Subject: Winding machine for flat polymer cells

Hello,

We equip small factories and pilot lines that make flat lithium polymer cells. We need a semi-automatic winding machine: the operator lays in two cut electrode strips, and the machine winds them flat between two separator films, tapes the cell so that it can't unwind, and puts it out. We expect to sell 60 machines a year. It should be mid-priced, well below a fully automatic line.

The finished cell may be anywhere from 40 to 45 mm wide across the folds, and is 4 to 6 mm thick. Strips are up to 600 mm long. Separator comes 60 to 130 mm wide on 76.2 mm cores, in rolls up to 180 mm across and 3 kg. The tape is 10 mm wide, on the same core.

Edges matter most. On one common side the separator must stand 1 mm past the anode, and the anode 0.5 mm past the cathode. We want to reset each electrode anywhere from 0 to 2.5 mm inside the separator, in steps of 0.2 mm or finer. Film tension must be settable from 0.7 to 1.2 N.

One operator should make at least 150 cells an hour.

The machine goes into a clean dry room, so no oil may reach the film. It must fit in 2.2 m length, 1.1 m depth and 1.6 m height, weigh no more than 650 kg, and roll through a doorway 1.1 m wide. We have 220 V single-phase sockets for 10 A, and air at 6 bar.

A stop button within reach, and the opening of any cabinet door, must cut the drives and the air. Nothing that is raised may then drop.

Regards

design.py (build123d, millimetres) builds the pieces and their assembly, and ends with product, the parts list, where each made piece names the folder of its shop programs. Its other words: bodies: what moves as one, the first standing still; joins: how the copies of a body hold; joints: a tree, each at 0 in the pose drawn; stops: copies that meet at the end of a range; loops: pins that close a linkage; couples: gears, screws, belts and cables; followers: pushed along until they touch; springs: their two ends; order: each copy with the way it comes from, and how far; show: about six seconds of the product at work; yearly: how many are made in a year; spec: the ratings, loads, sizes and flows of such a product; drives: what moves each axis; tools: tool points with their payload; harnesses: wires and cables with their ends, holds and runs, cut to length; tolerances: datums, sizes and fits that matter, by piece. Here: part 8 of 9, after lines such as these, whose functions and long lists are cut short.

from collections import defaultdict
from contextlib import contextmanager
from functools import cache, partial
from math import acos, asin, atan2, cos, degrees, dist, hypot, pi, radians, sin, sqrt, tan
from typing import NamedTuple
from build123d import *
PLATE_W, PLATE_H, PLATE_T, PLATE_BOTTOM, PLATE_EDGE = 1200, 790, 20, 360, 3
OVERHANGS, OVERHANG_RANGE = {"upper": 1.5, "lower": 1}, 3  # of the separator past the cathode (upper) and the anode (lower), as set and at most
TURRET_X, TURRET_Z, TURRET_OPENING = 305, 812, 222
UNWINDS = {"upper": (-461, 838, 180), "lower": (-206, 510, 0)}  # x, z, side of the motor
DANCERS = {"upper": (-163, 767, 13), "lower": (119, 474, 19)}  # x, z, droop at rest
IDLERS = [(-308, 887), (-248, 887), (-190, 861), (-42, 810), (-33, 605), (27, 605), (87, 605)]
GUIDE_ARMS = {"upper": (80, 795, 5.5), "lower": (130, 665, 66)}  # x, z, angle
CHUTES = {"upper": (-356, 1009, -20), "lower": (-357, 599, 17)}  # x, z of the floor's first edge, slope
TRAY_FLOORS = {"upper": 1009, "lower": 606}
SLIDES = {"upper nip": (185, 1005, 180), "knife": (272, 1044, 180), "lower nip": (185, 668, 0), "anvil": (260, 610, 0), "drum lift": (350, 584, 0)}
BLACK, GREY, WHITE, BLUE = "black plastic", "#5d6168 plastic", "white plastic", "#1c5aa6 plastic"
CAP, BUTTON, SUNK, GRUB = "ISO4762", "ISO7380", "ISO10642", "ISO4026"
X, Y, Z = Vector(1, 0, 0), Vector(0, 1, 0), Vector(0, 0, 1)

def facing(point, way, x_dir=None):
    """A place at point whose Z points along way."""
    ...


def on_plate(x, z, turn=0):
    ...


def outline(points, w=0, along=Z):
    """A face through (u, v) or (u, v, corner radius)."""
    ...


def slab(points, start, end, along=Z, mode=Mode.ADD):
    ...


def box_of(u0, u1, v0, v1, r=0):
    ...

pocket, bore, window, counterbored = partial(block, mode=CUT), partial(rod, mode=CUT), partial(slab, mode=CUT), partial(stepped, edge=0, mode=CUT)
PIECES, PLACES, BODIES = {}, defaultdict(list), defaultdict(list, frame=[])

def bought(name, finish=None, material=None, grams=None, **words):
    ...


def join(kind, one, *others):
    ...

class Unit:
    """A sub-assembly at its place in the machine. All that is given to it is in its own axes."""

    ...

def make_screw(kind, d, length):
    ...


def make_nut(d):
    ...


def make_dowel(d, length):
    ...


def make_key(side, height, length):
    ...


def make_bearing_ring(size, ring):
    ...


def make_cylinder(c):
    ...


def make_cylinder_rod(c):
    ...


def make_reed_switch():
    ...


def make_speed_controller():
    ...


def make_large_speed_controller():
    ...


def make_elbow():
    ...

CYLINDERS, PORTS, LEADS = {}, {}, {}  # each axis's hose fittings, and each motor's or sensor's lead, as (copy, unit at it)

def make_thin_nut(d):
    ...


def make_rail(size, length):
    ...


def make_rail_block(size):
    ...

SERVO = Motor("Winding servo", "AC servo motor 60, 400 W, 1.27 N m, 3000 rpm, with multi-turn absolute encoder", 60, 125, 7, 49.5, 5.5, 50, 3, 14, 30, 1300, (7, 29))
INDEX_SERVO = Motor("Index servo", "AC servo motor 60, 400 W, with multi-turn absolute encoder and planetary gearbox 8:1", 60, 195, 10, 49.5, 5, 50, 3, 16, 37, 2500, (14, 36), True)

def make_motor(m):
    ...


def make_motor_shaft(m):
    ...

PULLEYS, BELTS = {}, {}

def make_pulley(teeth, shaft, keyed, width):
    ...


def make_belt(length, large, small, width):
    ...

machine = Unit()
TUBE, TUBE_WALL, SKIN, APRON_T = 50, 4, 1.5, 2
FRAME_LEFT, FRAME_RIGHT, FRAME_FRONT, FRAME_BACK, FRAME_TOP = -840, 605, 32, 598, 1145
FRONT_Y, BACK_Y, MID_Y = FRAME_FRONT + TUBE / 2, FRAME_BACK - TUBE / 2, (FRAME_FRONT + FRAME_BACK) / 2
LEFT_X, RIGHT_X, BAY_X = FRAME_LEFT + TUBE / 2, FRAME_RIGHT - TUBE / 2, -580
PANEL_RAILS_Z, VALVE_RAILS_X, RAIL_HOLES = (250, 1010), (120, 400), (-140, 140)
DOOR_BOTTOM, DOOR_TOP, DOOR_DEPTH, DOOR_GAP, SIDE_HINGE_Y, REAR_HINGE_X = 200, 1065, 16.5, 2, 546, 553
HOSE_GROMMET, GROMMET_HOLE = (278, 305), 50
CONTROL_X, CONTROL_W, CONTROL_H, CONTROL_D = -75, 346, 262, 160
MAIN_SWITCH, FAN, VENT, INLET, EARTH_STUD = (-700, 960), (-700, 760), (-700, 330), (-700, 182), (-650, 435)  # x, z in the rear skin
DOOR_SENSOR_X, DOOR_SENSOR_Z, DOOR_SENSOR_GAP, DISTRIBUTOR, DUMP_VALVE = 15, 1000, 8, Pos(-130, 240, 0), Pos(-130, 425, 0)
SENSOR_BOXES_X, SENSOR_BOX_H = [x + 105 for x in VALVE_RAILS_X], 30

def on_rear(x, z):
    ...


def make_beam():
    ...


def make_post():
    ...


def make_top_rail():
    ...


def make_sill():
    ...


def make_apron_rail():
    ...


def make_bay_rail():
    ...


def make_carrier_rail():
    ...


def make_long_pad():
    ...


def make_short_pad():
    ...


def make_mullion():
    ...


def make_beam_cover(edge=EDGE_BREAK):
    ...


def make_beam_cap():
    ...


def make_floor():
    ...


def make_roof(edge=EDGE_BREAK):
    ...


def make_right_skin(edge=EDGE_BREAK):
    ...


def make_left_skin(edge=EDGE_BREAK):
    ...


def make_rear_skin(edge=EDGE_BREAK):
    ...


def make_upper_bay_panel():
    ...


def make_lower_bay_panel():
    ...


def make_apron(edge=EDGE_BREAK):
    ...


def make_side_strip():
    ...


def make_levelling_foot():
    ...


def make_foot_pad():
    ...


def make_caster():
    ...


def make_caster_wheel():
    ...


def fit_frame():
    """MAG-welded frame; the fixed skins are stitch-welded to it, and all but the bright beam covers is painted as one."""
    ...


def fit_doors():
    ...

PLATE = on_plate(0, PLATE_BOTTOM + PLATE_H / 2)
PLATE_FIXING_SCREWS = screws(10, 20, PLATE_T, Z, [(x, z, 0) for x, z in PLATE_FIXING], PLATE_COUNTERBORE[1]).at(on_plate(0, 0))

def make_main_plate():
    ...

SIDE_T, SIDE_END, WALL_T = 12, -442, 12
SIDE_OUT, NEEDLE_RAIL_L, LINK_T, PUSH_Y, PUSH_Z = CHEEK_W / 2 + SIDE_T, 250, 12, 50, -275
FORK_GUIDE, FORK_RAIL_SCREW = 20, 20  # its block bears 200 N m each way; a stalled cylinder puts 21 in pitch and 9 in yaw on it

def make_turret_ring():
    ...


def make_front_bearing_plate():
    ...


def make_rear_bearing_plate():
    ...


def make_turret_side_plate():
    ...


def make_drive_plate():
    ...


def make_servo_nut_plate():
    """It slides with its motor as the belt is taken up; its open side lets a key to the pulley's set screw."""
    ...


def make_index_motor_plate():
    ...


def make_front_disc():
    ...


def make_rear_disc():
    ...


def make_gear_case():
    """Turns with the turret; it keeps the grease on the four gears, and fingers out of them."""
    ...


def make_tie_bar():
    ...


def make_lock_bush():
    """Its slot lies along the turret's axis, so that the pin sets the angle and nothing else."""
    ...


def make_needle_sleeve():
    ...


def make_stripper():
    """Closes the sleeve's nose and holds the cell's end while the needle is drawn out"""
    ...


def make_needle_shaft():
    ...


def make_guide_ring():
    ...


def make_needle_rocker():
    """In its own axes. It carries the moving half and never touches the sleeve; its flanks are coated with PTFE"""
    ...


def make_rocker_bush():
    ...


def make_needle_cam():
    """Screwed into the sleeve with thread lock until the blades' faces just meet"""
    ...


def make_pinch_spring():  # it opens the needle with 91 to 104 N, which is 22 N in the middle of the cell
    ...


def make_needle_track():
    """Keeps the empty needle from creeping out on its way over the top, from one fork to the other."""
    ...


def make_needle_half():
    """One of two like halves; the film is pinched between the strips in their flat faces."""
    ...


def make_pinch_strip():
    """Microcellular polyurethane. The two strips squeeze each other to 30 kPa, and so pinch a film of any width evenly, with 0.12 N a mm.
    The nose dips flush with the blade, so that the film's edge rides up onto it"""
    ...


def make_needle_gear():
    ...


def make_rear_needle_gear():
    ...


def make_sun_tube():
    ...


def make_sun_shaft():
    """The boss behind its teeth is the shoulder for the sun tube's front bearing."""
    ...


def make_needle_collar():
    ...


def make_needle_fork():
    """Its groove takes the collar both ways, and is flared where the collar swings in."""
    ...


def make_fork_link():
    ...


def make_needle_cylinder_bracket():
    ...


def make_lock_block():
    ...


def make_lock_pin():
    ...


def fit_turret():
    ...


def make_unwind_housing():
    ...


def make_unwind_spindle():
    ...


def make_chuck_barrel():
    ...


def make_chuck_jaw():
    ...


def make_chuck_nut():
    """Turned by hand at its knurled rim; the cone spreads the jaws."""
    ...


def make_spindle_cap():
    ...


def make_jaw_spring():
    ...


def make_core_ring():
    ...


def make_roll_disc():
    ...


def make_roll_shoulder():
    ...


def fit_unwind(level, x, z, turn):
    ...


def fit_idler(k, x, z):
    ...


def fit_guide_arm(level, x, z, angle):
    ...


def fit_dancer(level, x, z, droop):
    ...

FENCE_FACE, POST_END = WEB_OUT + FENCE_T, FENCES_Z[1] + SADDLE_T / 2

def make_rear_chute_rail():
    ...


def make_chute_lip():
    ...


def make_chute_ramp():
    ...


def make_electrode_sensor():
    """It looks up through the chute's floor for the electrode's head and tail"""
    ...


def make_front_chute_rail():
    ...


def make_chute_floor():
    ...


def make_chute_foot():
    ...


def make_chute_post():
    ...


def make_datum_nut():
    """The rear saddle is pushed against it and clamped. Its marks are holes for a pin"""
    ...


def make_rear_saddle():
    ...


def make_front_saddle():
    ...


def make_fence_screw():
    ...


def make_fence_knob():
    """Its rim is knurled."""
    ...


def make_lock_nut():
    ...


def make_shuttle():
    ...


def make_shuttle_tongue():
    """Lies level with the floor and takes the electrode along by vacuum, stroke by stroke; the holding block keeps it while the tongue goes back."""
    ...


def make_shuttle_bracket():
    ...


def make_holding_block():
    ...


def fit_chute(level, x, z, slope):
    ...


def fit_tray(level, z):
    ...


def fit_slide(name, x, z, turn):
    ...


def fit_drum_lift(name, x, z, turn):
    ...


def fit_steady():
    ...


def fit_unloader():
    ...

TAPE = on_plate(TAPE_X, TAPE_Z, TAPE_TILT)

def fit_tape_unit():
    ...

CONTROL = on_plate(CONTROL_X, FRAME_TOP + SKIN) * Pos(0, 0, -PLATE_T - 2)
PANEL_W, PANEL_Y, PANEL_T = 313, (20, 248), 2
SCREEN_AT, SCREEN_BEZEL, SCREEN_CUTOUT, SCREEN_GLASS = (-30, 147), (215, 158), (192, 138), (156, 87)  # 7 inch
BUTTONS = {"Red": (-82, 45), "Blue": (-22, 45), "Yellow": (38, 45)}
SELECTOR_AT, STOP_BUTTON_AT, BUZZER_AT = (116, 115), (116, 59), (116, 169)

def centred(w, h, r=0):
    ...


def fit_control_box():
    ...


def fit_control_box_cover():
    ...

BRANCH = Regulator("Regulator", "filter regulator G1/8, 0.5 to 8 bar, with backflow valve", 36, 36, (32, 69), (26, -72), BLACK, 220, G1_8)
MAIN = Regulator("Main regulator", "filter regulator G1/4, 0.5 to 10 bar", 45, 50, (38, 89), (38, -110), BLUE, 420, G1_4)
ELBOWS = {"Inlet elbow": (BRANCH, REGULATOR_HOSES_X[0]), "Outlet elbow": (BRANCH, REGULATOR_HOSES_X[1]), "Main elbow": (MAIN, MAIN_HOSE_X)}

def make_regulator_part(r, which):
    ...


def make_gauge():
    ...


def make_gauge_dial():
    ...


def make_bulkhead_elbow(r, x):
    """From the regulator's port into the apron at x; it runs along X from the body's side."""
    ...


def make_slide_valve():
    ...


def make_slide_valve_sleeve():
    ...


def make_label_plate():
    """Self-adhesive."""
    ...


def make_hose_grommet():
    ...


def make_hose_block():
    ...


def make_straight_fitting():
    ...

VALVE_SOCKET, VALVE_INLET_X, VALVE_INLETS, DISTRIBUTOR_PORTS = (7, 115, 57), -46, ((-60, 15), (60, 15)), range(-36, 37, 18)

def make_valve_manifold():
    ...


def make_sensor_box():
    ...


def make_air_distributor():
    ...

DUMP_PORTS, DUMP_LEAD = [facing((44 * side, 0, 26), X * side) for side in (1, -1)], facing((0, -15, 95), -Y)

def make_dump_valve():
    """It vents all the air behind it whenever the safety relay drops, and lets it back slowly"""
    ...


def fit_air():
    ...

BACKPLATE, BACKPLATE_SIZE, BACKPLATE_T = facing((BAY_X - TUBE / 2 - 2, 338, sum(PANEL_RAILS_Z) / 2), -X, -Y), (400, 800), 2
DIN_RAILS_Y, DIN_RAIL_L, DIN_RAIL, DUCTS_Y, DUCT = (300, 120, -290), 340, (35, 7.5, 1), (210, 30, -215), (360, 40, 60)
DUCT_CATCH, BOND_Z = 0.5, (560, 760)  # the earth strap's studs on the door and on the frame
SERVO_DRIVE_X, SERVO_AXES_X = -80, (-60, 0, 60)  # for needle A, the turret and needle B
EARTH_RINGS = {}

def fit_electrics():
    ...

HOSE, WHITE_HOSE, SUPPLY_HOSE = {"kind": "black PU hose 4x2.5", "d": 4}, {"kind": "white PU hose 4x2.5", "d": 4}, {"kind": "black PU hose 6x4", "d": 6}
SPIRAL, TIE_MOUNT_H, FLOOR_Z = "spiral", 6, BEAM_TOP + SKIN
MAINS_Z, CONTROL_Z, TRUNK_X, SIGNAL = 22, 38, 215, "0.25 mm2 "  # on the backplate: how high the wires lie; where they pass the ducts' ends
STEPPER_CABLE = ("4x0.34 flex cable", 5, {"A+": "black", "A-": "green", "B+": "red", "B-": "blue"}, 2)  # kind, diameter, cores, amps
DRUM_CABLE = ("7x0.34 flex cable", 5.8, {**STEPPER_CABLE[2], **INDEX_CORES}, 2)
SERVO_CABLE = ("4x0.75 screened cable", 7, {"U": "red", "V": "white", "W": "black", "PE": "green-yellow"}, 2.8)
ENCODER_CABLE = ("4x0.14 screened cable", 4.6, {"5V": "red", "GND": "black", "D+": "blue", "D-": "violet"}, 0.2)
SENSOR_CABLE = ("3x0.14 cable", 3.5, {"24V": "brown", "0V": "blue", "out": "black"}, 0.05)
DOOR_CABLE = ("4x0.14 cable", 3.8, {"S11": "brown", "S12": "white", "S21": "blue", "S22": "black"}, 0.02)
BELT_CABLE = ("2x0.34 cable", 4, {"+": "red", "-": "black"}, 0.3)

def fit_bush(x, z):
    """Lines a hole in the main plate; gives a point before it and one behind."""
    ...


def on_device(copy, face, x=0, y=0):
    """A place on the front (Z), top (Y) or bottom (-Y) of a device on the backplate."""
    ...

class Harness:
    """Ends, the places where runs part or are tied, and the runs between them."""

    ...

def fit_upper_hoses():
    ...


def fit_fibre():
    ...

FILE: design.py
def fit_shuttle_hoses():
    chutes = {level: machine.sub(on_plate(*CHUTES[level]) * Pos(0, 0, OVERHANGS[level])) for level in CHUTES}
    bushes = {level: fit_bush(*c.point(310, -27, 0)[::2]) for level, c in chutes.items()}
    with Harness("Shuttle hoses") as h:
        for name, z, bundle in (("shuttle top", 760, 14), ("shuttles", 570, 18)):
            h.mount(name, "Post-3", (-TUBE / 2, FRONT_Y, z), -X, -Z, bundle)
        h.branch("shuttle valves", (50, 280, 330), (0.7, 0.2, -0.7))
        for k, (level, c) in enumerate(chutes.items()):
            h.mount(f"{level} chute", f"Front chute rail-{k + 1}", c.point(308, -1, FENCE_FACE), -Y, Vector(c.way(-X)), 13, -Y, f"{level} fence")
            h.branch(f"{level} shuttle", c.point(365, 6, 268), c.way((-0.9, 0, -0.4)))
            h.pair(f"{level} shuttle", f"{level} shuttle", "shuttle valves", [], [c.point(445, 11, 281)], sort=WHITE_HOSE)
            for name, lead in ((f"{level} shuttle vacuum", [(462, -22, 275), (450, 6, 300), (410, 14, 292)]),
                               (f"{level} hold", [(150, -14, 268), (300, 8, 290), (375, 20, 310), (398, 14, 290)])):
                h.end(name, PORTS[name][0])
                h.run(name, *[c.point(*p) for p in lead], f"{level} shuttle")
                h.hose(name, h.valve(name, "A", "shuttle valves"))
            inside = [(-65, 65, 850), "shuttle top"] if level == "upper" else [(-52, 62, 645)]
            h.run(f"{level} shuttle", f"{level} chute", c.point(272, -14, 250), c.point(256, -31, 210), c.point(274, -30, 130), c.point(300, -28, 60), *bushes[level], *inside, "shuttles", cover="sleeve")
            lead = [c.point(*p) for p in ((444, -16, 110), (432, -20, 85), (412, -6, 58), (368, -2, 48), (330, -15, 38), (316, -23, 10), (316, -23, -PLATE_T - 6))]
            h.sensor(f"{level} electrode", f"{level} electrode", "shuttle valves", *lead, *[*inside, "shuttles"][:2])
        h.run("shuttles", (-30, 140, 420), "shuttle valves", cover=SPIRAL)


def fit_turret_hoses():
    with Harness("Turret hoses") as h:
        h.mount("turret top", "Turret side plate-2", (TURRET_X - SIDE_OUT, 90, 900), -X, -Z, 10)
        h.mount("turret foot", "Turret side plate-2", (TURRET_X - SIDE_OUT, 105, 680), -X, -Z, 13)
        h.branch("lock", (230, 85, 1000), -X)
        h.branch("left fork", (111, 150, 715), (0.3, -0.6, -0.7))
        h.branch("turret valves", (125, 335, 340), (0, 0.3, -1))
        h.pair("index lock", "lock", "turret valves")
        h.pair("winding fork", "left fork", "turret valves")
        h.run("lock", (155, 88, 985), "turret top", (86, 130, 800), "left fork", "turret foot", (130, 230, 520), "turret valves", cover=SPIRAL)


def fit_unloader_hoses():
    before, _ = fit_bush(523, 886)
    with Harness("Unloader hoses") as h:
        h.mount("right side", "Turret side plate-1", (TURRET_X + SIDE_OUT, 100, 700), X, -Z, 15)
        h.branch("gripper", (425, -285, 843), X)
        h.branch("unloader arm", (472, -205, 839), Y, "Unloader arm-1")
        h.branch("unloader ports", (534, -60, 890), (-0.2, 1, 0))
        h.mount("unloader bush", "Post-4", (RIGHT_X - TUBE / 2, FRONT_Y + 6, before[2]), -X, Y, 13)
        h.branch("right fork", (529, 140, 850), -Z)
        h.branch("right valves", (420, 400, 340), (-0.2, 0.2, -1))
        h.pair("cell gripper", "gripper", "right valves")
        h.pair("unloader", "unloader ports", "right valves", [(558, -88, 884)], [(605, -70, 886), (558, -95, 889)])
        h.pair("taping fork", "right fork", "right valves", [(514, 170, 890)], [(519, 115, 890)])
        h.run("gripper", (462, -268, 846), "unloader arm", (484, -140, 850), (508, -70, 880), (519, -8, 883), "unloader bush", cover=SPIRAL)
        h.run("unloader ports", (527, -8, 889), "unloader bush", (541, 115, 884), "right fork", "right side", (465, 250, 520), "right valves", cover=SPIRAL)


def fit_tape_hoses():
    """Bare hoses from the hose block up to the suction faces, the tape gripper and the tape knife, and from its rear to the valves."""
    t = machine.sub(TAPE)
    users = [(PORTS["drum vacuum"][0], "drum vacuum", "A", [(365, -62, 600), (385, -50, 530), (430, -32, 525), (475, -16, 480)]),
             (PORTS["suction vacuum"][0], "suction vacuum", "A", [t.point(22, 10, 110), t.point(10, -52, 100), t.point(-32, -68, 45)]),
             (PORTS["tape gripper"][0], "tape gripper", "A", [t.point(140, 70, 55), t.point(85, 75, 55), t.point(30, 10, 48), t.point(-14, -60, 25)]),
             (PORTS["tape gripper"][1], "tape gripper", "B", [t.point(135, 60, 40), t.point(88, 62, 40), t.point(42, 5, 36), t.point(-2, -68, 25)]),
             (PORTS["tape knife"][0], "tape knife", "A", [(655, -95, 520), (625, -55, 478), (570, -28, 466)]),
             (PORTS["tape knife"][1], "tape knife", "B", [(690, -95, 455), (630, -55, 452), (582, -28, 456)])]
    for k, ((place, axis, port, lead), front) in enumerate(zip(users, PORTS["block front"])):
        with Harness(f"Tape hose {k + 1}") as h:
            h.end(f"tape {k + 1}", place)
            h.end(f"block {k + 1}", front)
            h.run(f"tape {k + 1}", *lead, f"block {k + 1}")
            h.hose(f"tape {k + 1}", f"block {k + 1}")
    with Harness("Block hoses") as h:
        h.mount("block rail", "Apron rail-2", (505, FRONT_Y + 7, PLATE_BOTTOM + TUBE / 2), Z, Y, 13)
        h.branch("block valves", (450, 295, 330), (-0.4, 0.6, -0.7))
        for k, ((_, axis, port, _), rear) in enumerate(zip(users, PORTS["block rear"])):
            h.end(f"block rear {k + 1}", rear)
            h.run(f"block rear {k + 1}", "block rail")
            h.hose(f"block rear {k + 1}", h.valve(axis, port, "block valves"))
        h.run("block rail", "block valves", cover=SPIRAL)


def floor_way(h, y, bundle):
    """Tie mounts along the floor into the left bay."""
    names = [f"{h.name.lower()} floor {k + 1}" for k in range(3)]
    for name, x in zip(names, (-60, -290, -510)):
        h.mount(name, "Floor-1", (x, y, FLOOR_Z), Z, -X, bundle)
    return names


def fit_lower_hoses():
    x, z = HOSE_GROMMET
    with Harness("Lower hoses") as h:
        h.mount("apron rail", "Apron rail-2", (x, FRONT_Y, PLATE_BOTTOM - TUBE / 2), -Z, Y, 23)
        floor = floor_way(h, 150, 8)
        h.branch("nip ports", (167, -145, 618), Y, "Slide block-1")
        h.branch("sling", (350, -137, 235), (-0.8, 0, 0.6), "Cylinder 20x85-1")
        for name, at, along in (("anvil ports", (229, -228, 335), -Z), ("lift ports", (305, -185, 118), (-0.8, 0, -0.6)),
                                ("swing ports", (615, -322, 335), (0.6, 0.1, -0.8)), ("cutter leads", (705, -85, 480), (-0.2, 0.1, -1)),
                                ("puller nose", (660, -33, 535), (0, -0.1, -1)), ("puller tail", (660, 40, 535), (0, -0.3, -1)),
                                ("apron", (x + 4, -45, z - 5), (0, 1, 0.2)), ("inside", (x, 130, 315), Y),
                                ("lower valves", (350, 215, 325), (0.6, 0.7, -0.4)), ("lower bay", (-730, 200, 330), Z)):
            h.branch(name, at, along)
        h.pair("lower nip", "nip ports", "lower valves")
        h.pair("anvil", "anvil ports", "lower valves", [(228, -228, 450)], [])
        h.pair("drum lift", "lift ports", "lower valves", [(343, -197, 200)], [])
        h.pair("tape swing", "swing ports", "lower valves", [(565, -336, 395)], [])
        h.switches("tape knife", "lower valves", ["cutter leads"], ["cutter leads"])
        h.pair("tape puller", "puller nose", "lower valves", tail_to="puller tail")
        h.cable("drum motor", DRUM_CABLE, "drum motor", "Stepper driver-1", 55, -15)
        h.cable("tape sensor", SENSOR_CABLE, "tape sensor", "Terminal strip-2", 45, 0)
        h.run("nip ports", (163, -70, 580), (175, -55, 400), (235, -70, 315), "apron", cover=SPIRAL)
        h.run("anvil ports", (255, -215, 285), (295, -150, 285), "apron", cover=SPIRAL)
        h.run("lift ports", (254, -160, 97), (236, -150, 135), (265, -115, 240), "apron", cover=SPIRAL)
        h.run("drum motor", (325, -288, 548), (296, -285, 510), (335, -275, 435), (338, -255, 346), (318, -205, 262), (295, -120, 265), "apron", cover=SPIRAL)
        h.run("swing ports", (672, -290, 272), (595, -250, 215), (450, -165, 195), "sling", cover=SPIRAL)
        h.run("cutter leads", (672, -100, 400), (606, -130, 295), (466, -125, 215), "sling", cover=SPIRAL)
        h.run("puller nose", (660, -60, 420), (600, -105, 312), (470, -118, 228), "sling", cover=SPIRAL)
        h.run("puller tail", (678, -10, 425), (690, -80, 325), (635, -135, 245), (487, -135, 198), "sling", cover=SPIRAL)
        h.run("tape sensor", (530, -348, 570), (542, -345, 420), (544, -310, 277), (490, -200, 215), "sling", cover=SPIRAL)
        h.run("sling", (305, -110, 270), "apron", (x, PLATE_T, z + 6), "apron rail", "inside", "lower valves", cover=SPIRAL)
        h.run("inside", (235, 165, 280), (200, 130, 200), (60, 130, 175), *floor, (-660, 160, 185), "lower bay", cover=SPIRAL)
        h.run("lower bay", "drum motor plug")
        h.run("lower bay", (-735, 210, 375), "tape sensor plug")


def fit_motor_cables():
    before, behind = fit_bush(525, 741)
    with Harness("Motor cables") as h:
        floor = floor_way(h, 510, 20)
        h.mount("drive plate", "Drive plate-1", (400, -SIDE_END, 850), Y, -Z, 11)
        h.mount("floor right", "Floor-1", (200, 510, FLOOR_Z), Z, -X, 16)
        h.mount("unwind tie", MAIN_PLATE, (-360, PLATE_T, 640), Y, -Z, 5)
        h.mount("unwinds", "Apron rail-1", (-345, FRAME_FRONT + TUBE, PLATE_BOTTOM), Y, -Z, 9)
        h.mount("conveyor post", "Post-4", (RIGHT_X - TUBE / 2, FRONT_Y + 6, 640), -X, -Z, 4)
        h.mount("conveyor floor", "Floor-1", (535, 200, FLOOR_Z), Z, Y, 4)
        for name, at, along in (("winding A leads", (330, 335, 1035), (0.6, 0.7, 0.2)), ("index leads", (305, 420, 480), (0, 0.6, -0.8)), ("servos", (310, 490, 330), (-0.2, 0.1, -1)),
                                ("winding B leads", (300, 545, 540), -Z), ("motor bay", (-800, 400, 340), Z)):
            h.branch(name, at, along)
        for x, name in zip(SERVO_AXES_X, ("winding A", "index", "winding B")):
            for kind, sort, y, shift in (("servo", SERVO_CABLE, -45, -4.5), ("encoder", ENCODER_CABLE, 20, 4.5)):
                h.cable(f"{name} {kind}", sort, f"{name} motor", "Servo drive-1", x, y, shift)
                h.run(f"{name} {kind}", f"{name} leads")
                h.run("motor bay", f"{name} {kind} plug")
        for k, (level, lead) in enumerate((("upper", [(-425, 108, 795), (-365, 70, 745), "unwind tie"]), ("lower", [(-260, 108, 525)]))):
            h.cable(f"{level} unwind", STEPPER_CABLE, f"{level} unwind motor", "Stepper driver-1", 55 * (k - 1), -15)
            h.run(f"{level} unwind", *lead, "unwinds")
            h.run("motor bay", f"{level} unwind plug")
        h.cable("conveyor", BELT_CABLE, "conveyor", "Terminal strip-1", 45, 0)
        h.run("conveyor", (680, -25, 770), (585, -35, 754), (545, -30, 743), before, behind, (538, 58, 725), "conveyor post", (540, 105, 470), (535, 115, 240), "conveyor floor",
              (530, 440, 165), (440, 510, 165), "floor right")
        h.run("motor bay", (-770, 375, 385), "conveyor plug")
        h.run("winding A leads", (390, 430, 990), "drive plate", (380, 500, 560), "servos", cover=SPIRAL)
        h.run("winding B leads", "servos", cover=SPIRAL)
        h.run("index leads", "servos", "floor right", *floor, (-720, 480, 195), "motor bay", cover=SPIRAL)
        h.run("unwinds", (-345, 135, 240), (-380, 300, 205), (-420, 470, 180), floor[2], cover=SPIRAL)


def fit_mains():
    p = Unit(BACKPLATE).point
    with Harness("Supply cord") as h:
        gland = machine.sub(on_rear(*INLET))
        h.ends["cord"] = {"by": "open", "at": gland.point(0, 0, 45), "out": gland.way(-Z)}
        h.holds["gland"] = {"by": "Cable gland-1", "at": gland.point(0, 0, 10), "along": gland.way(Z)}
        h.terminals("cord terminals", on_device("Terminal strip-1", -Y, -50, MAINS_Z), (-655, 490, 235), (-695, 545, 188), "gland")
        h.run("gland", "cord")
        h.cables.append({"kind": "3x1.5 cable", "d": 8.5, "from": "cord", "to": "cord terminals",
                         "cores": [[net, str(k + 1), str(k + 1), colour, 7] for k, (net, colour) in enumerate((("L", "brown"), ("N", "blue"), ("PE", "green-yellow")))]})
    with Harness("Mains") as h:
        mouths = h.ducts("mains", -1, MAINS_Z, [("breaker in", "Circuit breaker-1", -120, MAINS_Z), ("contactor 1 out", "Contactor-1", -80, MAINS_Z), ("contactor 2 out", "Contactor-2", -40, MAINS_Z)],
                         [("drive mains", "Servo drive-1", SERVO_DRIVE_X + SERVO_AXES_X[0], MAINS_Z)],
                         [("mains terminals", "Terminal strip-1", -120, MAINS_Z), ("earth terminals", "Terminal strip-1", -100, MAINS_Z)])
        h.branch("mains top", p(-165, 368, MAINS_Z), -Y)
        h.run(mouths[0], p(-TRUNK_X, 250, MAINS_Z), p(-TRUNK_X, 340, MAINS_Z), "mains top", cover="ties")
        h.ends["earth"] = EARTH_RINGS["earth"]
        h.run("earth", (-642, 575, 405), mouths[2])
        h.terminals("breaker out", on_device("Circuit breaker-1", Y, 0, MAINS_Z), "mains top")
        for k, x in enumerate((-110, -65)):
            h.terminals(f"contactor {k + 1} in", on_device(f"Contactor-{k + 1}", Y, 0, MAINS_Z), p(x, 372 + 4 * k, MAINS_Z), "mains top")
        h.terminals("supply in", on_device("Power supply-1", Y, 0, MAINS_Z), p(50, 392, MAINS_Z), p(-90, 386, MAINS_Z), "mains top")
        h.terminals("switch", ("Main switch-1", machine.sub(on_rear(*MAIN_SWITCH) * facing((0, 0, -55), -Z))), (-690, 505, 990), "mains top", pitch=4)
        for net, size in (("L", "1.5 mm2 brown"), ("N", "1.5 mm2 blue")):
            h.net(net, size, 7, "mains terminals", "switch")
            h.net(net + "1", size, 7, "switch", "breaker in")
            h.net(net + "2", size, 7, "breaker out", "contactor 1 in", "supply in")
            h.net(net + "3", size, 6, "contactor 1 out", "contactor 2 in")
            h.net(net + "4", size, 6, "contactor 2 out", "drive mains")
        h.star("PE", "1.5 mm2 green-yellow", "earth terminals", "earth", "drive mains", "supply in")


def fit_control_wiring():
    p = Unit(BACKPLATE).point
    contactors = [(f"{name} {k + 1}", f"Contactor-{k + 1}", x, z) for k, x in enumerate((-60, -20)) for name, z in (("coil", 45), ("third pole", 30))]
    servos = [(f"servo {k + 1}", "Servo drive-1", SERVO_DRIVE_X + x, 52) for k, x in enumerate(SERVO_AXES_X)]
    steppers = [(f"stepper {k + 1}", "Stepper driver-1", x, z) for k, (x, z) in enumerate(((60, 26), (100, 34), (160, 42)))]
    with Harness("Control wiring") as h:
        mouths = h.ducts("control", 1, CONTROL_Z,
                         [*contactors, ("relay", "Safety relay-1", 20, 52), ("relay contacts", "Safety relay-1", 20, 40),
                          ("supply out", "Power supply-1", 80, 30), ("fuses", "Fuse block-1", 140, 36), ("inputs", "Controller-1", 0, 45), ("module", "Extension module-1", 60, 35),
                          ("input module", "Extension module-1", 120, 28)],
                         [*servos, *steppers, ("outputs", "Controller-1", -20, 42)], [("belt terminals", "Terminal strip-1", -20, 25), ("sensor terminals", "Terminal strip-2", 80, 25)])
        h.end("fan", ("Fan-1", machine.sub(on_rear(*FAN) * facing((0, -60, -SKIN - 12), -Y))), "lead")
        h.run("fan", (-690, 575, 850), p(-190, DUCTS_Y[0], 54), p(100, DUCTS_Y[0], 54), mouths[0], dressed=True, **{"in": "Wiring duct-1"})
        drivers = [name for name, *_ in steppers]
        h.net("24V", "1.5 mm2 red", 10, "supply out", "fuses")
        h.net("24V motors", "0.75 mm2 red", 6, "fuses", "third pole 1")
        h.net("motors link", "0.75 mm2 red", 6, "third pole 1", "third pole 2")
        h.net("motors on", "0.75 mm2 red", 6, "third pole 2", drivers[-1])
        h.net("24V valves", "0.5 mm2 red", 3, "fuses", "relay contacts")
        h.net("enable", "0.5 mm2 violet", 3, "coil 1", "relay contacts", "module")
        h.net("second enable", "0.5 mm2 violet", 0.4, "coil 2", "relay contacts", "belt terminals")  # on to the dump valve
        h.net("24V control", "0.5 mm2 red", 2, "fuses", "input module", "inputs", "outputs")
        h.net("24V control", SIGNAL + "red", 0.4, "fuses", "relay", "fan")
        h.net("24V sensors", "0.5 mm2 red", 1, "fuses", "sensor terminals")
        h.net("0V", "1 mm2 black", 7, "supply out", drivers[-1])
        h.net("0V", "0.75 mm2 black", 5, "supply out", "fuses", "input module", "module", "inputs", "relay")
        h.net("0V", "0.5 mm2 black", 1, drivers[-1], "sensor terminals", "belt terminals")
        h.net("0V", SIGNAL + "black", 0.6, "relay", "coil 2", "coil 1", "fan")
        for net, *ends in (("Y1", "relay", "coil 1"), ("mirror link", "coil 1", "coil 2"), ("Y2", "coil 2", "relay")):  # through both mirror contacts
            h.net(net, SIGNAL + "yellow", 0.02, *ends)
        h.net("stopped", SIGNAL + "grey", 0.01, "relay contacts", "inputs")
        h.net("belt", SIGNAL + "white", 0.3, "module", "belt terminals")
        for net in ("tape", "upper dancer", "lower dancer"):
            h.net(net, SIGNAL + "grey", 0.01, "sensor terminals", "inputs")
        h.net("drum index", SIGNAL + "grey", 0.01, drivers[-1], "inputs")
        for name, *_ in servos + steppers:
            for net in ("pulse", "direction"):
                h.net(f"{name} {net}", SIGNAL + "white", 0.01, "outputs", name)
        h.net("drum free", SIGNAL + "violet", 0.02, "module", drivers[-1])  # the cell turns the drum while it is taped
        h.net("servo on", SIGNAL + "violet", 0.02, "module", *[name for name, *_ in servos])
        h.net("0V", SIGNAL + "black", 0.05, "belt terminals", *[name for name, *_ in servos])
        for name, *_ in servos:
            h.net(name + " ready", SIGNAL + "grey", 0.01, name, "inputs")
    for k, cover in enumerate(machine.sub(BACKPLATE).each("Duct cover", [Pos(0, y, 0) for y in DUCTS_Y])):
        join("snap", cover, f"Wiring duct-{k + 1}")


def fit_door_bond():
    """A strap along the hinge line earths the door of the electrics' bay."""
    with Harness("Door bond") as h:
        h.ends.update({name: EARTH_RINGS[name] for name in ("frame stud", "door stud")})
        h.run("frame stud", (FRAME_LEFT + 45, SIDE_HINGE_Y - 45, sum(BOND_Z) / 2), "door stud")
        h.net("PE", "2.5 mm2 green-yellow flex", 0, *h.ends)


def fit_roof_cables():
    """From the control panel and the door switches, under the roof, to the safety relay and the controller."""
    box = machine.sub(CONTROL)
    behind = lambda copy, xy, depth: (copy, box.sub(facing((*xy, PANEL_T - depth), -Z)))
    with Harness("Roof cables") as h:
        for name, x, bundle in (("roof right", 300, 5), ("roof middle", -200, 13), ("roof left", -480, 13)):
            h.mount(name, "Roof-1", (x, 200, FRAME_TOP), -Z, -X, bundle)
        h.branch("panel", (CONTROL_X, 128, FRAME_TOP + 35), -Z)
        h.branch("roof", (-130, 200, 1115), -X)
        h.branch("roof bay", (-770, 300, 1040), -Z)
        h.terminals("screen", behind("Touch screen-1", SCREEN_AT, 34), (-85, 120, 1260), "panel", pitch=3.5)
        h.terminals("stop button", behind("Stop button body-1", STOP_BUTTON_AT, 44), "panel", pitch=3.5)
        others = {"selector": behind("Selector body-1", SELECTOR_AT, 44), "buzzer": behind("Buzzer-1", BUZZER_AT, 40),
                  **{colour.lower() + " button": behind(f"Button body-{k + 1}", xy, 34) for k, (colour, xy) in enumerate(BUTTONS.items())}}
        for name, place in others.items():
            h.terminals(name, place, "panel", pitch=3.5)
        h.terminals("panel terminals", on_device("Controller-1", Z, 40, 16), (-750, 340, 850), "roof bay", pitch=3.5, cover="ties")
        h.terminals("stop terminals", on_device("Safety relay-1", Z, 0, 20), "roof bay", pitch=3.5)
        for net, colour in (("24V", "red"), ("0V", "black"), ("A", "white"), ("B", "green")):
            h.net(net, SIGNAL + colour, 0.4, "panel terminals", "screen")
        del others["blue button"]
        for net in ("S33", "S34"):
            h.net(net, SIGNAL + "blue", 0.05, "blue button", "stop terminals")
        h.net("24V", SIGNAL + "red", 0.1, "screen", *others)
        for name in others:
            h.net(name, SIGNAL + "grey", 0.05, name, "panel terminals")
        for net in ("S11", "S12", "S21", "S22"):
            h.net(net, SIGNAL + "yellow", 0.05, "stop button", "stop terminals")
        for k, (name, *via) in enumerate((("right door", (470, 195, 1060), "roof right"), ("rear door 1", (10, 400, 1060), (-60, 240, 1110), "roof"),
                                          ("rear door 2", (-20, 400, 1060), (-70, 240, 1110), "roof"), ("left door", (-740, 170, 1060), "roof bay"))):
            h.cable(name, DOOR_CABLE, name, "Safety relay-1", 22 * (k % 2) - 11, 2 - 20 * (k // 2))
            h.run(name, *via)
            h.run(name + " plug", (-790 - 8 * (k // 2), 325 - 18 * (k % 2), 965), "roof bay")
        h.run("roof right", "roof", "roof middle", "roof left", (-690, 230, 1105), "roof bay", cover=SPIRAL)
        h.run("panel", (CONTROL_X, 128, FRAME_TOP - 5), "roof", cover=SPIRAL)


def fit_floor_cables():
    """The cables of the valves, the dump valve, the sensor boxes and the dancers' sensors."""
    with Harness("Floor cables") as h:
        floor = floor_way(h, 350, 21)
        h.branch("valve cables", (30, 470, 270), (-0.6, -0.6, -0.5))
        h.mount("dancers", "Post-3", (0, FRAME_FRONT + TUBE, 330), Y, -Z, 6, Y - X / 4)
        h.branch("floor bay", (-700, 150, 480), Z)
        for k, (x, via) in enumerate(zip(VALVE_RAILS_X, ([], [(300, 450, 400), (120, 480, 380)]))):
            name = f"valve bank {k + 1}"
            h.end(name, (f"Valve manifold-{k + 1}", machine.sub(Pos(x, MID_Y, FLOOR_Z) * Pos(VALVE_SOCKET))), "D-sub 25")
            h.end(name + " plug", on_device("Extension module-1", Z, -31, 26 * k - 13), "D-sub 25")
            h.run(name, *via, "valve cables")
            h.run(name + " plug", (-780, 220, 700), "floor bay")
            h.cables.append({"kind": "valve cable, 25 cores", "d": 7.5, "from": name, "to": name + " plug", "amps": 1.1})
        for k, (x, via) in enumerate(zip(SENSOR_BOXES_X, ([(150, 470, 340)], [(400, 470, 400), (120, 490, 385)]))):
            name = f"sensor box {k + 1}"
            h.end(name, (f"Sensor box-{k + 1}", machine.sub(Pos(x, MID_Y + VALVE_SOCKET[1] + 5, FLOOR_Z + SENSOR_BOX_H))), "D-sub 25")
            h.end(name + " plug", on_device("Extension module-1", Z, 31, 26 * k - 13), "D-sub 25")
            h.run(name, *via, "valve cables")
            h.run(name + " plug", (-780, 150, 660), "floor bay")
            h.cables.append({"kind": "sensor cable, 25 cores", "d": 7.5, "from": name, "to": name + " plug", "amps": 0.2})
        for k, (level, lead) in enumerate(zip(DANCERS, ([(-100, 120, 720), (-20, 100, 520)], [(120, 120, 455), (30, 100, 420)]))):
            h.cable(f"{level} dancer", SENSOR_CABLE, f"{level} dancer", "Terminal strip-2", 20 * k, 0)
            h.run(f"{level} dancer", *lead, "dancers")
            h.run(f"{level} dancer plug", (-700, 215, 385), "floor bay")
        LEADS["dump valve"] = "Dump valve-1", machine.sub(DUMP_VALVE * Pos(0, 0, FLOOR_Z) * DUMP_LEAD)
        h.cable("dump valve", BELT_CABLE, "dump valve", "Terminal strip-1", 60, 0)
        h.run("dump valve", (-150, 372, 240), (-220, 352, 195), floor[1])
        h.run("dump valve plug", (-705, 310, 372), (-705, 215, 405), "floor bay")
        h.run("valve cables", *floor, (-650, 310, 190), (-690, 200, 260), "floor bay", cover=SPIRAL)
        h.run("dancers", (5, 150, 215), (10, 300, 185), floor[0], cover=SPIRAL)


def fit_air_supply():
    """Main regulator to dump valve and distributor; from there to the last zone of the valves, and through the branch regulators to the other three."""
    ports = [("Air distributor-1", machine.sub(DISTRIBUTOR * Pos(x, 0, FLOOR_Z + 28))) for x in DISTRIBUTOR_PORTS]
    zones = [(f"Valve manifold-{k + 1}", machine.sub(Pos(x, MID_Y, FLOOR_Z) * facing((VALVE_INLET_X, y, z), -X))) for k, x in enumerate(VALVE_RAILS_X) for y, z in VALVE_INLETS]
    dump = [("Dump valve-1", machine.sub(DUMP_VALVE * Pos(0, 0, FLOOR_Z) * port)) for port in DUMP_PORTS]
    hoses = [*[(port, inlet, []) for port, inlet in zip(ports, PORTS["Inlet elbow"])],
             (ports[3], dump[1], [(-135, 270, 280), (-225, 360, 270), (-235, 420, 200)]),
             (ports[4], zones[3], [(0, 300, 300), (150, 370, 400), (260, 375, 230)]),
             (PORTS["Outlet elbow"][0], zones[1], [(-330, 270, 175), (-50, 385, 200)]),
             (PORTS["Outlet elbow"][1], zones[0], [(-190, 190, 175), (-30, 210, 170)]),
             (PORTS["Outlet elbow"][2], zones[2], [(-30, 115, 215), (180, 110, 172), (260, 220, 170)]),
             (dump[0], PORTS["Main elbow"][0], [(-25, 410, 215), (-15, 300, 265), (10, 160, 275), (200, 115, 240), (350, 110, 240)])]
    for k, (a, b, via) in enumerate(hoses):
        with Harness(f"Air supply {k + 1}") as h:
            h.end(f"air {k + 1}", a)
            h.end(f"user {k + 1}", b)
            h.run(f"air {k + 1}", *via, f"user {k + 1}")
            h.hose(f"air {k + 1}", f"user {k + 1}", SUPPLY_HOSE)


# ================================================================ tool box, loose on the roof
TOOL_BOX, TOOL_BOX_AT, TOOL_BOX_SIZE, TOOL_BOX_RIM = "plastic tool box 12 inch", Pos(490, 195, FRAME_TOP + SKIN), (140, 290, 135), 76
TOOL_BOX_PANEL = (116, 14, 62)  # the sunk field in each end: width, bottom, top


@bought(TOOL_BOX, "#124c66 plastic", "PP", 330)
def make_tool_box():
    w, length, _ = TOOL_BOX_SIZE
    with BuildPart() as part:
        loft([outline(centred(w - 8, length - 8, 8)), outline(centred(w, length, 8), TOOL_BOX_RIM - 8)])
        slab(centred(w + 12, length + 12, 10), TOOL_BOX_RIM - 8, TOOL_BOX_RIM)
        window(centred(w - 12, length - 12, 6), 3, TOOL_BOX_RIM)
        for y in (length / 2 - 4, -length / 2):
            slab(box_of(-TOOL_BOX_PANEL[0] / 2 - 3, TOOL_BOX_PANEL[0] / 2 + 3, TOOL_BOX_PANEL[1] - 3, TOOL_BOX_PANEL[2] + 3, 4), y, y + 4, Y)  # bead
            window(box_of(-TOOL_BOX_PANEL[0] / 2, TOOL_BOX_PANEL[0] / 2, *TOOL_BOX_PANEL[1:], 2), y, y + 4, Y)
    return part.part


@bought(TOOL_BOX, "#a9a9a2 plastic", "PP", 240)
def make_tool_box_lid():
    w, length, height = TOOL_BOX_SIZE
    with BuildPart() as part:
        loft([outline(centred(w + 2, length + 2, 8), TOOL_BOX_RIM), outline(centred(w - 12, length - 12, 8), height)])
        fillet(part.edges().group_by(Axis.Z)[-1], 4)
        window(centred(w - 18, length - 18, 6), TOOL_BOX_RIM, height - 3)
    return part.part

@bought(TOOL_BOX, BLACK, "PP", 12)
def make_tool_box_latch():
    x = TOOL_BOX_SIZE[0] / 2
    with BuildPart() as part:
        slab([(x + 6, TOOL_BOX_RIM - 32), (x + 11, TOOL_BOX_RIM - 30), (x + 11, TOOL_BOX_RIM + 6), (x + 2, TOOL_BOX_RIM + 22), (x + 1, TOOL_BOX_RIM + 2), (x + 6, TOOL_BOX_RIM + 2)], -16, 16, Y)
    return part.part


def fit_tool_box():
    u = machine.sub(TOOL_BOX_AT)
    join("rests", u.step([u.copy("Tool box"), u.copy("Tool box lid"), *[u.copy("Tool box latch", Pos(0, y, 0)) for y in (-80, 80)]])[0], ROOF)


# ================================================================ the machine, in the order in which it is built
SKINS, MULLIONS, ROOF = fit_frame()
MAIN_PLATE = machine.put("Main plate", PLATE, -Y)
machine.to_plate(PLATE_FIXING_SCREWS)
fit_air()
fit_turret()
for level in CHUTES:
    fit_chute(level, *CHUTES[level])
for level in UNWINDS:
    fit_unwind(level, *UNWINDS[level])
    fit_dancer(level, *DANCERS[level])
    fit_guide_arm(level, *GUIDE_ARMS[level])
    fit_tray(level, TRAY_FLOORS[level])
for k, place in enumerate(IDLERS):
    fit_idler(k, *place)
for name, place in SLIDES.items():
    (fit_drum_lift if name == "drum lift" else fit_slide)(name, *place)
fit_unloader()
fit_steady()
fit_tape_unit()
fit_control_box()
fit_electrics()
fit_upper_hoses()
fit_fibre()
fit_shuttle_hoses()
fit_turret_hoses()
fit_unloader_hoses()
fit_tape_hoses()
fit_lower_hoses()
fit_air_supply()
fit_motor_cables()
fit_mains()
fit_control_wiring()
fit_roof_cables()
fit_floor_cables()
fit_control_box_cover()
fit_doors()
fit_door_bond()
fit_tool_box()

if __name__ == "__main__":
    assembly = Compound(children=[
        *[at * make_beam() for at in PLACES["Beam"]],  # Beam
        *[at * make_sill() for at in PLACES["Sill"]],  # Sill
        *[at * make_carrier_rail() for at in PLACES["Carrier rail"]],  # Carrier rail
        PLACES["Floor"][0] * make_floor(),  # Floor-1
        *[at * make_post() for at in PLACES["Post"]],  # Post
        *[at * make_apron_rail() for at in PLACES["Apron rail"]],  # Apron rail
        PLACES["Bay rail"][0] * make_bay_rail(),  # Bay rail-1
        *[at * make_top_rail() for at in PLACES["Top rail"]],  # Top rail
        *[at * make_long_pad() for at in PLACES["Long pad"]],  # Long pad
        *[at * make_short_pad() for at in PLACES["Short pad"]],  # Short pad
        *[at * make_mullion() for at in PLACES["Mullion"]],  # Mullion
        PLACES["Apron"][0] * make_apron(),  # Apron-1
        PLACES["Upper bay panel"][0] * make_upper_bay_panel(),  # Upper bay panel-1
        PLACES["Lower bay panel"][0] * make_lower_bay_panel(),  # Lower bay panel-1
        PLACES["Right skin"][0] * make_right_skin(),  # Right skin-1
        PLACES["Left skin"][0] * make_left_skin(),  # Left skin-1
        PLACES["Side strip"][0] * make_side_strip(),  # Side strip-1
        PLACES["Rear skin"][0] * make_rear_skin(),  # Rear skin-1
        PLACES["Roof"][0] * make_roof(),  # Roof-1
        *[at * make_nut(16) for at in PLACES["Nut M16"]],  # Nut M16
        *[at * make_beam_cover() for at in PLACES["Beam cover"]],  # Beam cover
        *[at * make_beam_cap() for at in PLACES["Beam cap"]],  # Beam cap
        *[at * make_caster() for at in PLACES["Caster"]],  # Caster
        *[at * make_caster_wheel() for at in PLACES["Caster wheel"]],  # Caster wheel
        *[at * make_levelling_foot() for at in PLACES["Levelling foot"]],  # Levelling foot
        *[at * make_foot_pad() for at in PLACES["Foot pad"]],  # Foot pad
        PLACES["Main plate"][0] * make_main_plate(),  # Main plate-1
        *[at * make_screw(CAP, 10, 20) for at in PLACES["Cap screw M10x20"]],  # Cap screw M10x20
        *[at * make_label_plate() for at in PLACES["Label plate"]],  # Label plate
        *[at * make_regulator_part(BRANCH, "body") for at in PLACES["Regulator body"]],  # Regulator body
        *[at * make_regulator_part(BRANCH, "knob") for at in PLACES["Regulator knob"]],  # Regulator knob
        *[at * make_regulator_part(BRANCH, "bracket") for at in PLACES["Regulator bracket"]],  # Regulator bracket
        *[at * make_regulator_part(BRANCH, "bowl") for at in PLACES["Regulator bowl"]],  # Regulator bowl
        *[at * make_gauge() for at in PLACES["Gauge"]],  # Gauge
        *[at * make_gauge_dial() for at in PLACES["Gauge dial"]],  # Gauge dial
        *[at * make_bulkhead_elbow(*ELBOWS["Inlet elbow"]) for at in PLACES["Inlet elbow"]],  # Inlet elbow
        *[at * make_bulkhead_elbow(*ELBOWS["Outlet elbow"]) for at in PLACES["Outlet elbow"]],  # Outlet elbow
        *[at * make_screw(BUTTON, 4, 10) for at in PLACES["Button screw M4x10"]],  # Button screw M4x10
        PLACES["Main regulator body"][0] * make_regulator_part(MAIN, "body"),  # Main regulator body-1
        PLACES["Main regulator knob"][0] * make_regulator_part(MAIN, "knob"),  # Main regulator knob-1
        PLACES["Main regulator bracket"][0] * make_regulator_part(MAIN, "bracket"),  # Main regulator bracket-1
        PLACES["Main regulator bowl"][0] * make_regulator_part(MAIN, "bowl"),  # Main regulator bowl-1
        PLACES["Main elbow"][0] * make_bulkhead_elbow(*ELBOWS["Main elbow"]),  # Main elbow-1
        PLACES["Slide valve"][0] * make_slide_valve(),  # Slide valve-1
        PLACES["Slide valve sleeve"][0] * make_slide_valve_sleeve(),  # Slide valve sleeve-1
        PLACES["Hose grommet"][0] * make_hose_grommet(),  # Hose grommet-1
        PLACES["Hose block"][0] * make_hose_block(),  # Hose block-1
        *[at * make_straight_fitting() for at in PLACES["Straight fitting"]],  # Straight fitting
        *[at * make_screw(CAP, 4, 35) for at in PLACES["Cap screw M4x35"]],  # Cap screw M4x35
        PLACES["Air distributor"][0] * make_air_distributor(),  # Air distributor-1
        PLACES["Dump valve"][0] * make_dump_valve(),  # Dump valve-1
        *[at * make_sensor_box() for at in PLACES["Sensor box"]],  # Sensor box
        *[at * make_valve_manifold() for at in PLACES["Valve manifold"]],  # Valve manifold
        *[at * make_screw(CAP, 5, 25) for at in PLACES["Cap screw M5x25"]],  # Cap screw M5x25
        PLACES["Turret ring"][0] * make_turret_ring(),  # Turret ring-1
        PLACES["Front bearing plate"][0] * make_front_bearing_plate(),  # Front bearing plate-1
        *[at * make_bearing_ring("61836", "inner") for at in PLACES["Bearing 61836 inner ring"]],  # Bearing 61836 inner ring
        *[at * make_bearing_ring("61836", "outer") for at in PLACES["Bearing 61836 outer ring"]],  # Bearing 61836 outer ring
        PLACES["Front disc"][0] * make_front_disc(),  # Front disc-1
        *[at * make_lock_bush() for at in PLACES["Lock bush"]],  # Lock bush
        *[at * make_tie_bar() for at in PLACES["Tie bar"]],  # Tie bar
        PLACES["Lock block"][0] * make_lock_block(),  # Lock block-1
        PLACES["Cylinder 16x15"][0] * make_cylinder(CYLINDERS["Cylinder 16x15"]),  # Cylinder 16x15-1
        PLACES["Cylinder 16x15 rod"][0] * make_cylinder_rod(CYLINDERS["Cylinder 16x15"]),  # Cylinder 16x15 rod-1
        *[at * make_thin_nut(6) for at in PLACES["Thin nut M6"]],  # Thin nut M6
        *[at * make_reed_switch() for at in PLACES["Reed switch"]],  # Reed switch
        *[at * make_speed_controller() for at in PLACES["Speed controller"]],  # Speed controller
        PLACES["Lock pin"][0] * make_lock_pin(),  # Lock pin-1
        *[at * make_turret_side_plate() for at in PLACES["Turret side plate"]],  # Turret side plate
        PLACES["Rear bearing plate"][0] * make_rear_bearing_plate(),  # Rear bearing plate-1
        *[at * make_screw(CAP, 8, 25) for at in PLACES["Cap screw M8x25"]],  # Cap screw M8x25
        PLACES["Rear disc"][0] * make_rear_disc(),  # Rear disc-1
        *[at * make_screw(CAP, 10, 120) for at in PLACES["Cap screw M10x120"]],  # Cap screw M10x120
        *[at * make_bearing_ring("6004", "inner") for at in PLACES["Bearing 6004 inner ring"]],  # Bearing 6004 inner ring
        *[at * make_bearing_ring("6004", "outer") for at in PLACES["Bearing 6004 outer ring"]],  # Bearing 6004 outer ring
        PLACES["Sun shaft"][0] * make_sun_shaft(),  # Sun shaft-1
        *[at * make_bearing_ring("61809", "inner") for at in PLACES["Bearing 61809 inner ring"]],  # Bearing 61809 inner ring
        *[at * make_bearing_ring("61809", "outer") for at in PLACES["Bearing 61809 outer ring"]],  # Bearing 61809 outer ring
        *[at * make_needle_sleeve() for at in PLACES["Needle sleeve"]],  # Needle sleeve
        PLACES["Needle gear"][0] * make_needle_gear(),  # Needle gear-1
        PLACES["Rear needle gear"][0] * make_rear_needle_gear(),  # Rear needle gear-1
        *[at * make_screw(GRUB, 5, 6) for at in PLACES["Set screw M5x6"]],  # Set screw M5x6
        *[at * make_needle_shaft() for at in PLACES["Needle shaft"]],  # Needle shaft
        *[at * make_guide_ring() for at in PLACES["Guide ring"]],  # Guide ring
        *[at * make_needle_rocker() for at in PLACES["Needle rocker"]],  # Needle rocker
        *[at * make_rocker_bush() for at in PLACES["Rocker bush"]],  # Rocker bush
        *[at * make_bearing_ring("624", "inner") for at in PLACES["Bearing 624 inner ring"]],  # Bearing 624 inner ring
        *[at * make_bearing_ring("624", "outer") for at in PLACES["Bearing 624 outer ring"]],  # Bearing 624 outer ring
        *[at * make_needle_cam() for at in PLACES["Needle cam"]],  # Needle cam
        *[at * make_needle_half() for at in PLACES["Needle half"]],  # Needle half
        *[at * make_pinch_strip() for at in PLACES["Pinch strip"]],  # Pinch strip
        *[at * make_screw(BUTTON, 3, 8) for at in PLACES["Button screw M3x8"]],  # Button screw M3x8
        *[at * make_pinch_spring() for at in PLACES["Pinch spring"]],  # Pinch spring
        *[at * make_dowel(4, 14) for at in PLACES["Dowel 4x14"]],  # Dowel 4x14
        *[at * make_dowel(6, 30) for at in PLACES["Dowel 6x30"]],  # Dowel 6x30
        *[at * make_screw(CAP, 3, 12) for at in PLACES["Cap screw M3x12"]],  # Cap screw M3x12
        *[at * make_stripper() for at in PLACES["Stripper"]],  # Stripper
        *[at * make_screw(GRUB, 4, 5) for at in PLACES["Set screw M4x5"]],  # Set screw M4x5
        *[at * make_key(6, 6, 20) for at in PLACES["Key 6x6x20"]],  # Key 6x6x20
        PLACES["Sun tube"][0] * make_sun_tube(),  # Sun tube-1
        *[at * make_bearing_ring("6804", "inner") for at in PLACES["Bearing 6804 inner ring"]],  # Bearing 6804 inner ring
        *[at * make_bearing_ring("6804", "outer") for at in PLACES["Bearing 6804 outer ring"]],  # Bearing 6804 outer ring
        *[at * make_screw(GRUB, 6, 5) for at in PLACES["Set screw M6x5"]],  # Set screw M6x5
        PLACES["Gear case"][0] * make_gear_case(),  # Gear case-1
        *[at * make_needle_collar() for at in PLACES["Needle collar"]],  # Needle collar
        *[at * make_rail(FORK_GUIDE, NEEDLE_RAIL_L) for at in PLACES["Rail 20x250"]],  # Rail 20x250
        *[at * make_rail_block(FORK_GUIDE) for at in PLACES["Rail block 20"]],  # Rail block 20
        *[at * make_rail_block(15) for at in PLACES["Rail block 15"]],  # Rail block 15
        *[at * make_needle_cylinder_bracket() for at in PLACES["Needle cylinder bracket"]],  # Needle cylinder bracket
        *[at * make_screw(CAP, 6, 25) for at in PLACES["Cap screw M6x25"]],  # Cap screw M6x25
        *[at * make_fork_link() for at in PLACES["Fork link"]],  # Fork link
        *[at * make_needle_fork() for at in PLACES["Needle fork"]],  # Needle fork
        *[at * make_screw(CAP, 5, 20) for at in PLACES["Cap screw M5x20"]],  # Cap screw M5x20
        *[at * make_cylinder(CYLINDERS["Cylinder 20x160"]) for at in PLACES["Cylinder 20x160"]],  # Cylinder 20x160
        *[at * make_cylinder_rod(CYLINDERS["Cylinder 20x160"]) for at in PLACES["Cylinder 20x160 rod"]],  # Cylinder 20x160 rod
        *[at * make_thin_nut(8) for at in PLACES["Thin nut M8"]],  # Thin nut M8
        *[at * make_large_speed_controller() for at in PLACES["Large speed controller"]],  # Large speed controller
        PLACES["Needle track"][0] * make_needle_track(),  # Needle track-1
        PLACES["Index motor plate"][0] * make_index_motor_plate(),  # Index motor plate-1
        PLACES["Index servo"][0] * make_motor(INDEX_SERVO),  # Index servo-1
        PLACES["Index servo shaft"][0] * make_motor_shaft(INDEX_SERVO),  # Index servo shaft-1
        *[at * make_key(5, 5, 22) for at in PLACES["Key 5x5x22"]],  # Key 5x5x22
        PLACES["Pulley 32T bore 16 keyed"][0] * make_pulley(*PULLEYS["Pulley 32T bore 16 keyed"]),  # Pulley 32T bore 16 keyed-1
        PLACES["Belt 5M 825"][0] * make_belt(*BELTS["Belt 5M 825"]),  # Belt 5M 825-1
        PLACES["Drive plate"][0] * make_drive_plate(),  # Drive plate-1
        *[at * make_servo_nut_plate() for at in PLACES["Servo nut plate"]],  # Servo nut plate
        *[at * make_motor(SERVO) for at in PLACES["Winding servo"]],  # Winding servo
        *[at * make_motor_shaft(SERVO) for at in PLACES["Winding servo shaft"]],  # Winding servo shaft
        *[at * make_nut(5) for at in PLACES["Nut M5"]],  # Nut M5
        *[at * make_pulley(*PULLEYS["Pulley 20T bore 14 keyed"]) for at in PLACES["Pulley 20T bore 14 keyed"]],  # Pulley 20T bore 14 keyed
        PLACES["Pulley 40T bore 38 keyed"][0] * make_pulley(*PULLEYS["Pulley 40T bore 38 keyed"]),  # Pulley 40T bore 38 keyed-1
        PLACES["Pulley 40T bore 20 keyed"][0] * make_pulley(*PULLEYS["Pulley 40T bore 20 keyed"]),  # Pulley 40T bore 20 keyed-1
        *[at * make_belt(*BELTS["Belt 5M 400"]) for at in PLACES["Belt 5M 400"]],  # Belt 5M 400
        *[at * make_screw(CAP, 10, 30) for at in PLACES["Cap screw M10x30"]],  # Cap screw M10x30
        *[at * make_chute_foot() for at in PLACES["Chute foot"]],  # Chute foot
        *[at * make_screw(CAP, 5, 16) for at in PLACES["Cap screw M5x16"]],  # Cap screw M5x16
        *[at * make_chute_post() for at in PLACES["Chute post"]],  # Chute post
        *[at * make_datum_nut() for at in PLACES["Datum nut"]],  # Datum nut
        *[at * make_rear_chute_rail() for at in PLACES["Rear chute rail"]],  # Rear chute rail
        *[at * make_chute_lip() for at in PLACES["Chute lip"]],  # Chute lip
        *[at * make_screw(SUNK, 3, 16) for at in PLACES["Countersunk screw M3x16"]],  # Countersunk screw M3x16
        *[at * make_electrode_sensor() for at in PLACES["Electrode sensor"]],  # Electrode sensor
        *[at * make_screw(CAP, 3, 8) for at in PLACES["Cap screw M3x8"]],  # Cap screw M3x8
        *[at * make_rear_saddle() for at in PLACES["Rear saddle"]],  # Rear saddle
        *[at * make_fence_screw() for at in PLACES["Fence screw"]],  # Fence screw
        *[at * make_lock_nut() for at in PLACES["Lock nut"]],  # Lock nut
        *[at * make_front_chute_rail() for at in PLACES["Front chute rail"]],  # Front chute rail
        *[at * make_chute_floor() for at in PLACES["Chute floor"]],  # Chute floor
        *[at * make_front_saddle() for at in PLACES["Front saddle"]],  # Front saddle
        *[at * make_holding_block() for at in PLACES["Holding block"]],  # Holding block
        *[at * make_elbow() for at in PLACES["Elbow"]],  # Elbow
        *[at * make_rail(9, 70) for at in PLACES["Rail 9x70"]],  # Rail 9x70
        *[at * make_rail_block(9) for at in PLACES["Rail block 9"]],  # Rail block 9
        *[at * make_shuttle_tongue() for at in PLACES["Shuttle tongue"]],  # Shuttle tongue
        *[at * make_shuttle() for at in PLACES["Shuttle"]],  # Shuttle
        *[at * make_screw(CAP, 3, 6) for at in PLACES["Cap screw M3x6"]],  # Cap screw M3x6
        *[at * make_cylinder(CYLINDERS["Cylinder 10x30"]) for at in PLACES["Cylinder 10x30"]],  # Cylinder 10x30
        *[at * make_cylinder_rod(CYLINDERS["Cylinder 10x30"]) for at in PLACES["Cylinder 10x30 rod"]],  # Cylinder 10x30 rod
        *[at * make_thin_nut(4) for at in PLACES["Thin nut M4"]],  # Thin nut M4
        *[at * make_shuttle_bracket() for at in PLACES["Shuttle bracket"]],  # Shuttle bracket
        *[at * make_fence_knob() for at in PLACES["Fence knob"]],  # Fence knob
        *[at * make_chute_ramp() for at in PLACES["Chute ramp"]],  # Chute ramp
        *[at * make_unwind_housing() for at in PLACES["Unwind housing"]],  # Unwind housing
        *[at * make_unwind_spindle() for at in PLACES["Unwind spindle"]],  # Unwind spindle
        *[at * make_screw(CAP, 6, 16) for at in PLACES["Cap screw M6x16"]],  # Cap screw M6x16
        *[at * make_chuck_barrel() for at in PLACES["Chuck barrel"]],  # Chuck barrel
        *[at * make_chuck_jaw() for at in PLACES["Chuck jaw"]],  # Chuck jaw
        *[at * make_jaw_spring() for at in PLACES["Jaw spring"]],  # Jaw spring
        *[at * make_roll_disc() for at in PLACES["Roll disc"]],  # Roll disc
        *[at * make_roll_shoulder() for at in PLACES["Roll shoulder"]],  # Roll shoulder
        *[at * make_chuck_nut() for at in PLACES["Chuck nut"]],  # Chuck nut
        *[at * make_spindle_cap() for at in PLACES["Spindle cap"]],  # Spindle cap
        *[at * make_screw(BUTTON, 8, 16) for at in PLACES["Button screw M8x16"]],  # Button screw M8x16
        *[at * make_core_ring() for at in PLACES["Core ring"]],  # Core ring
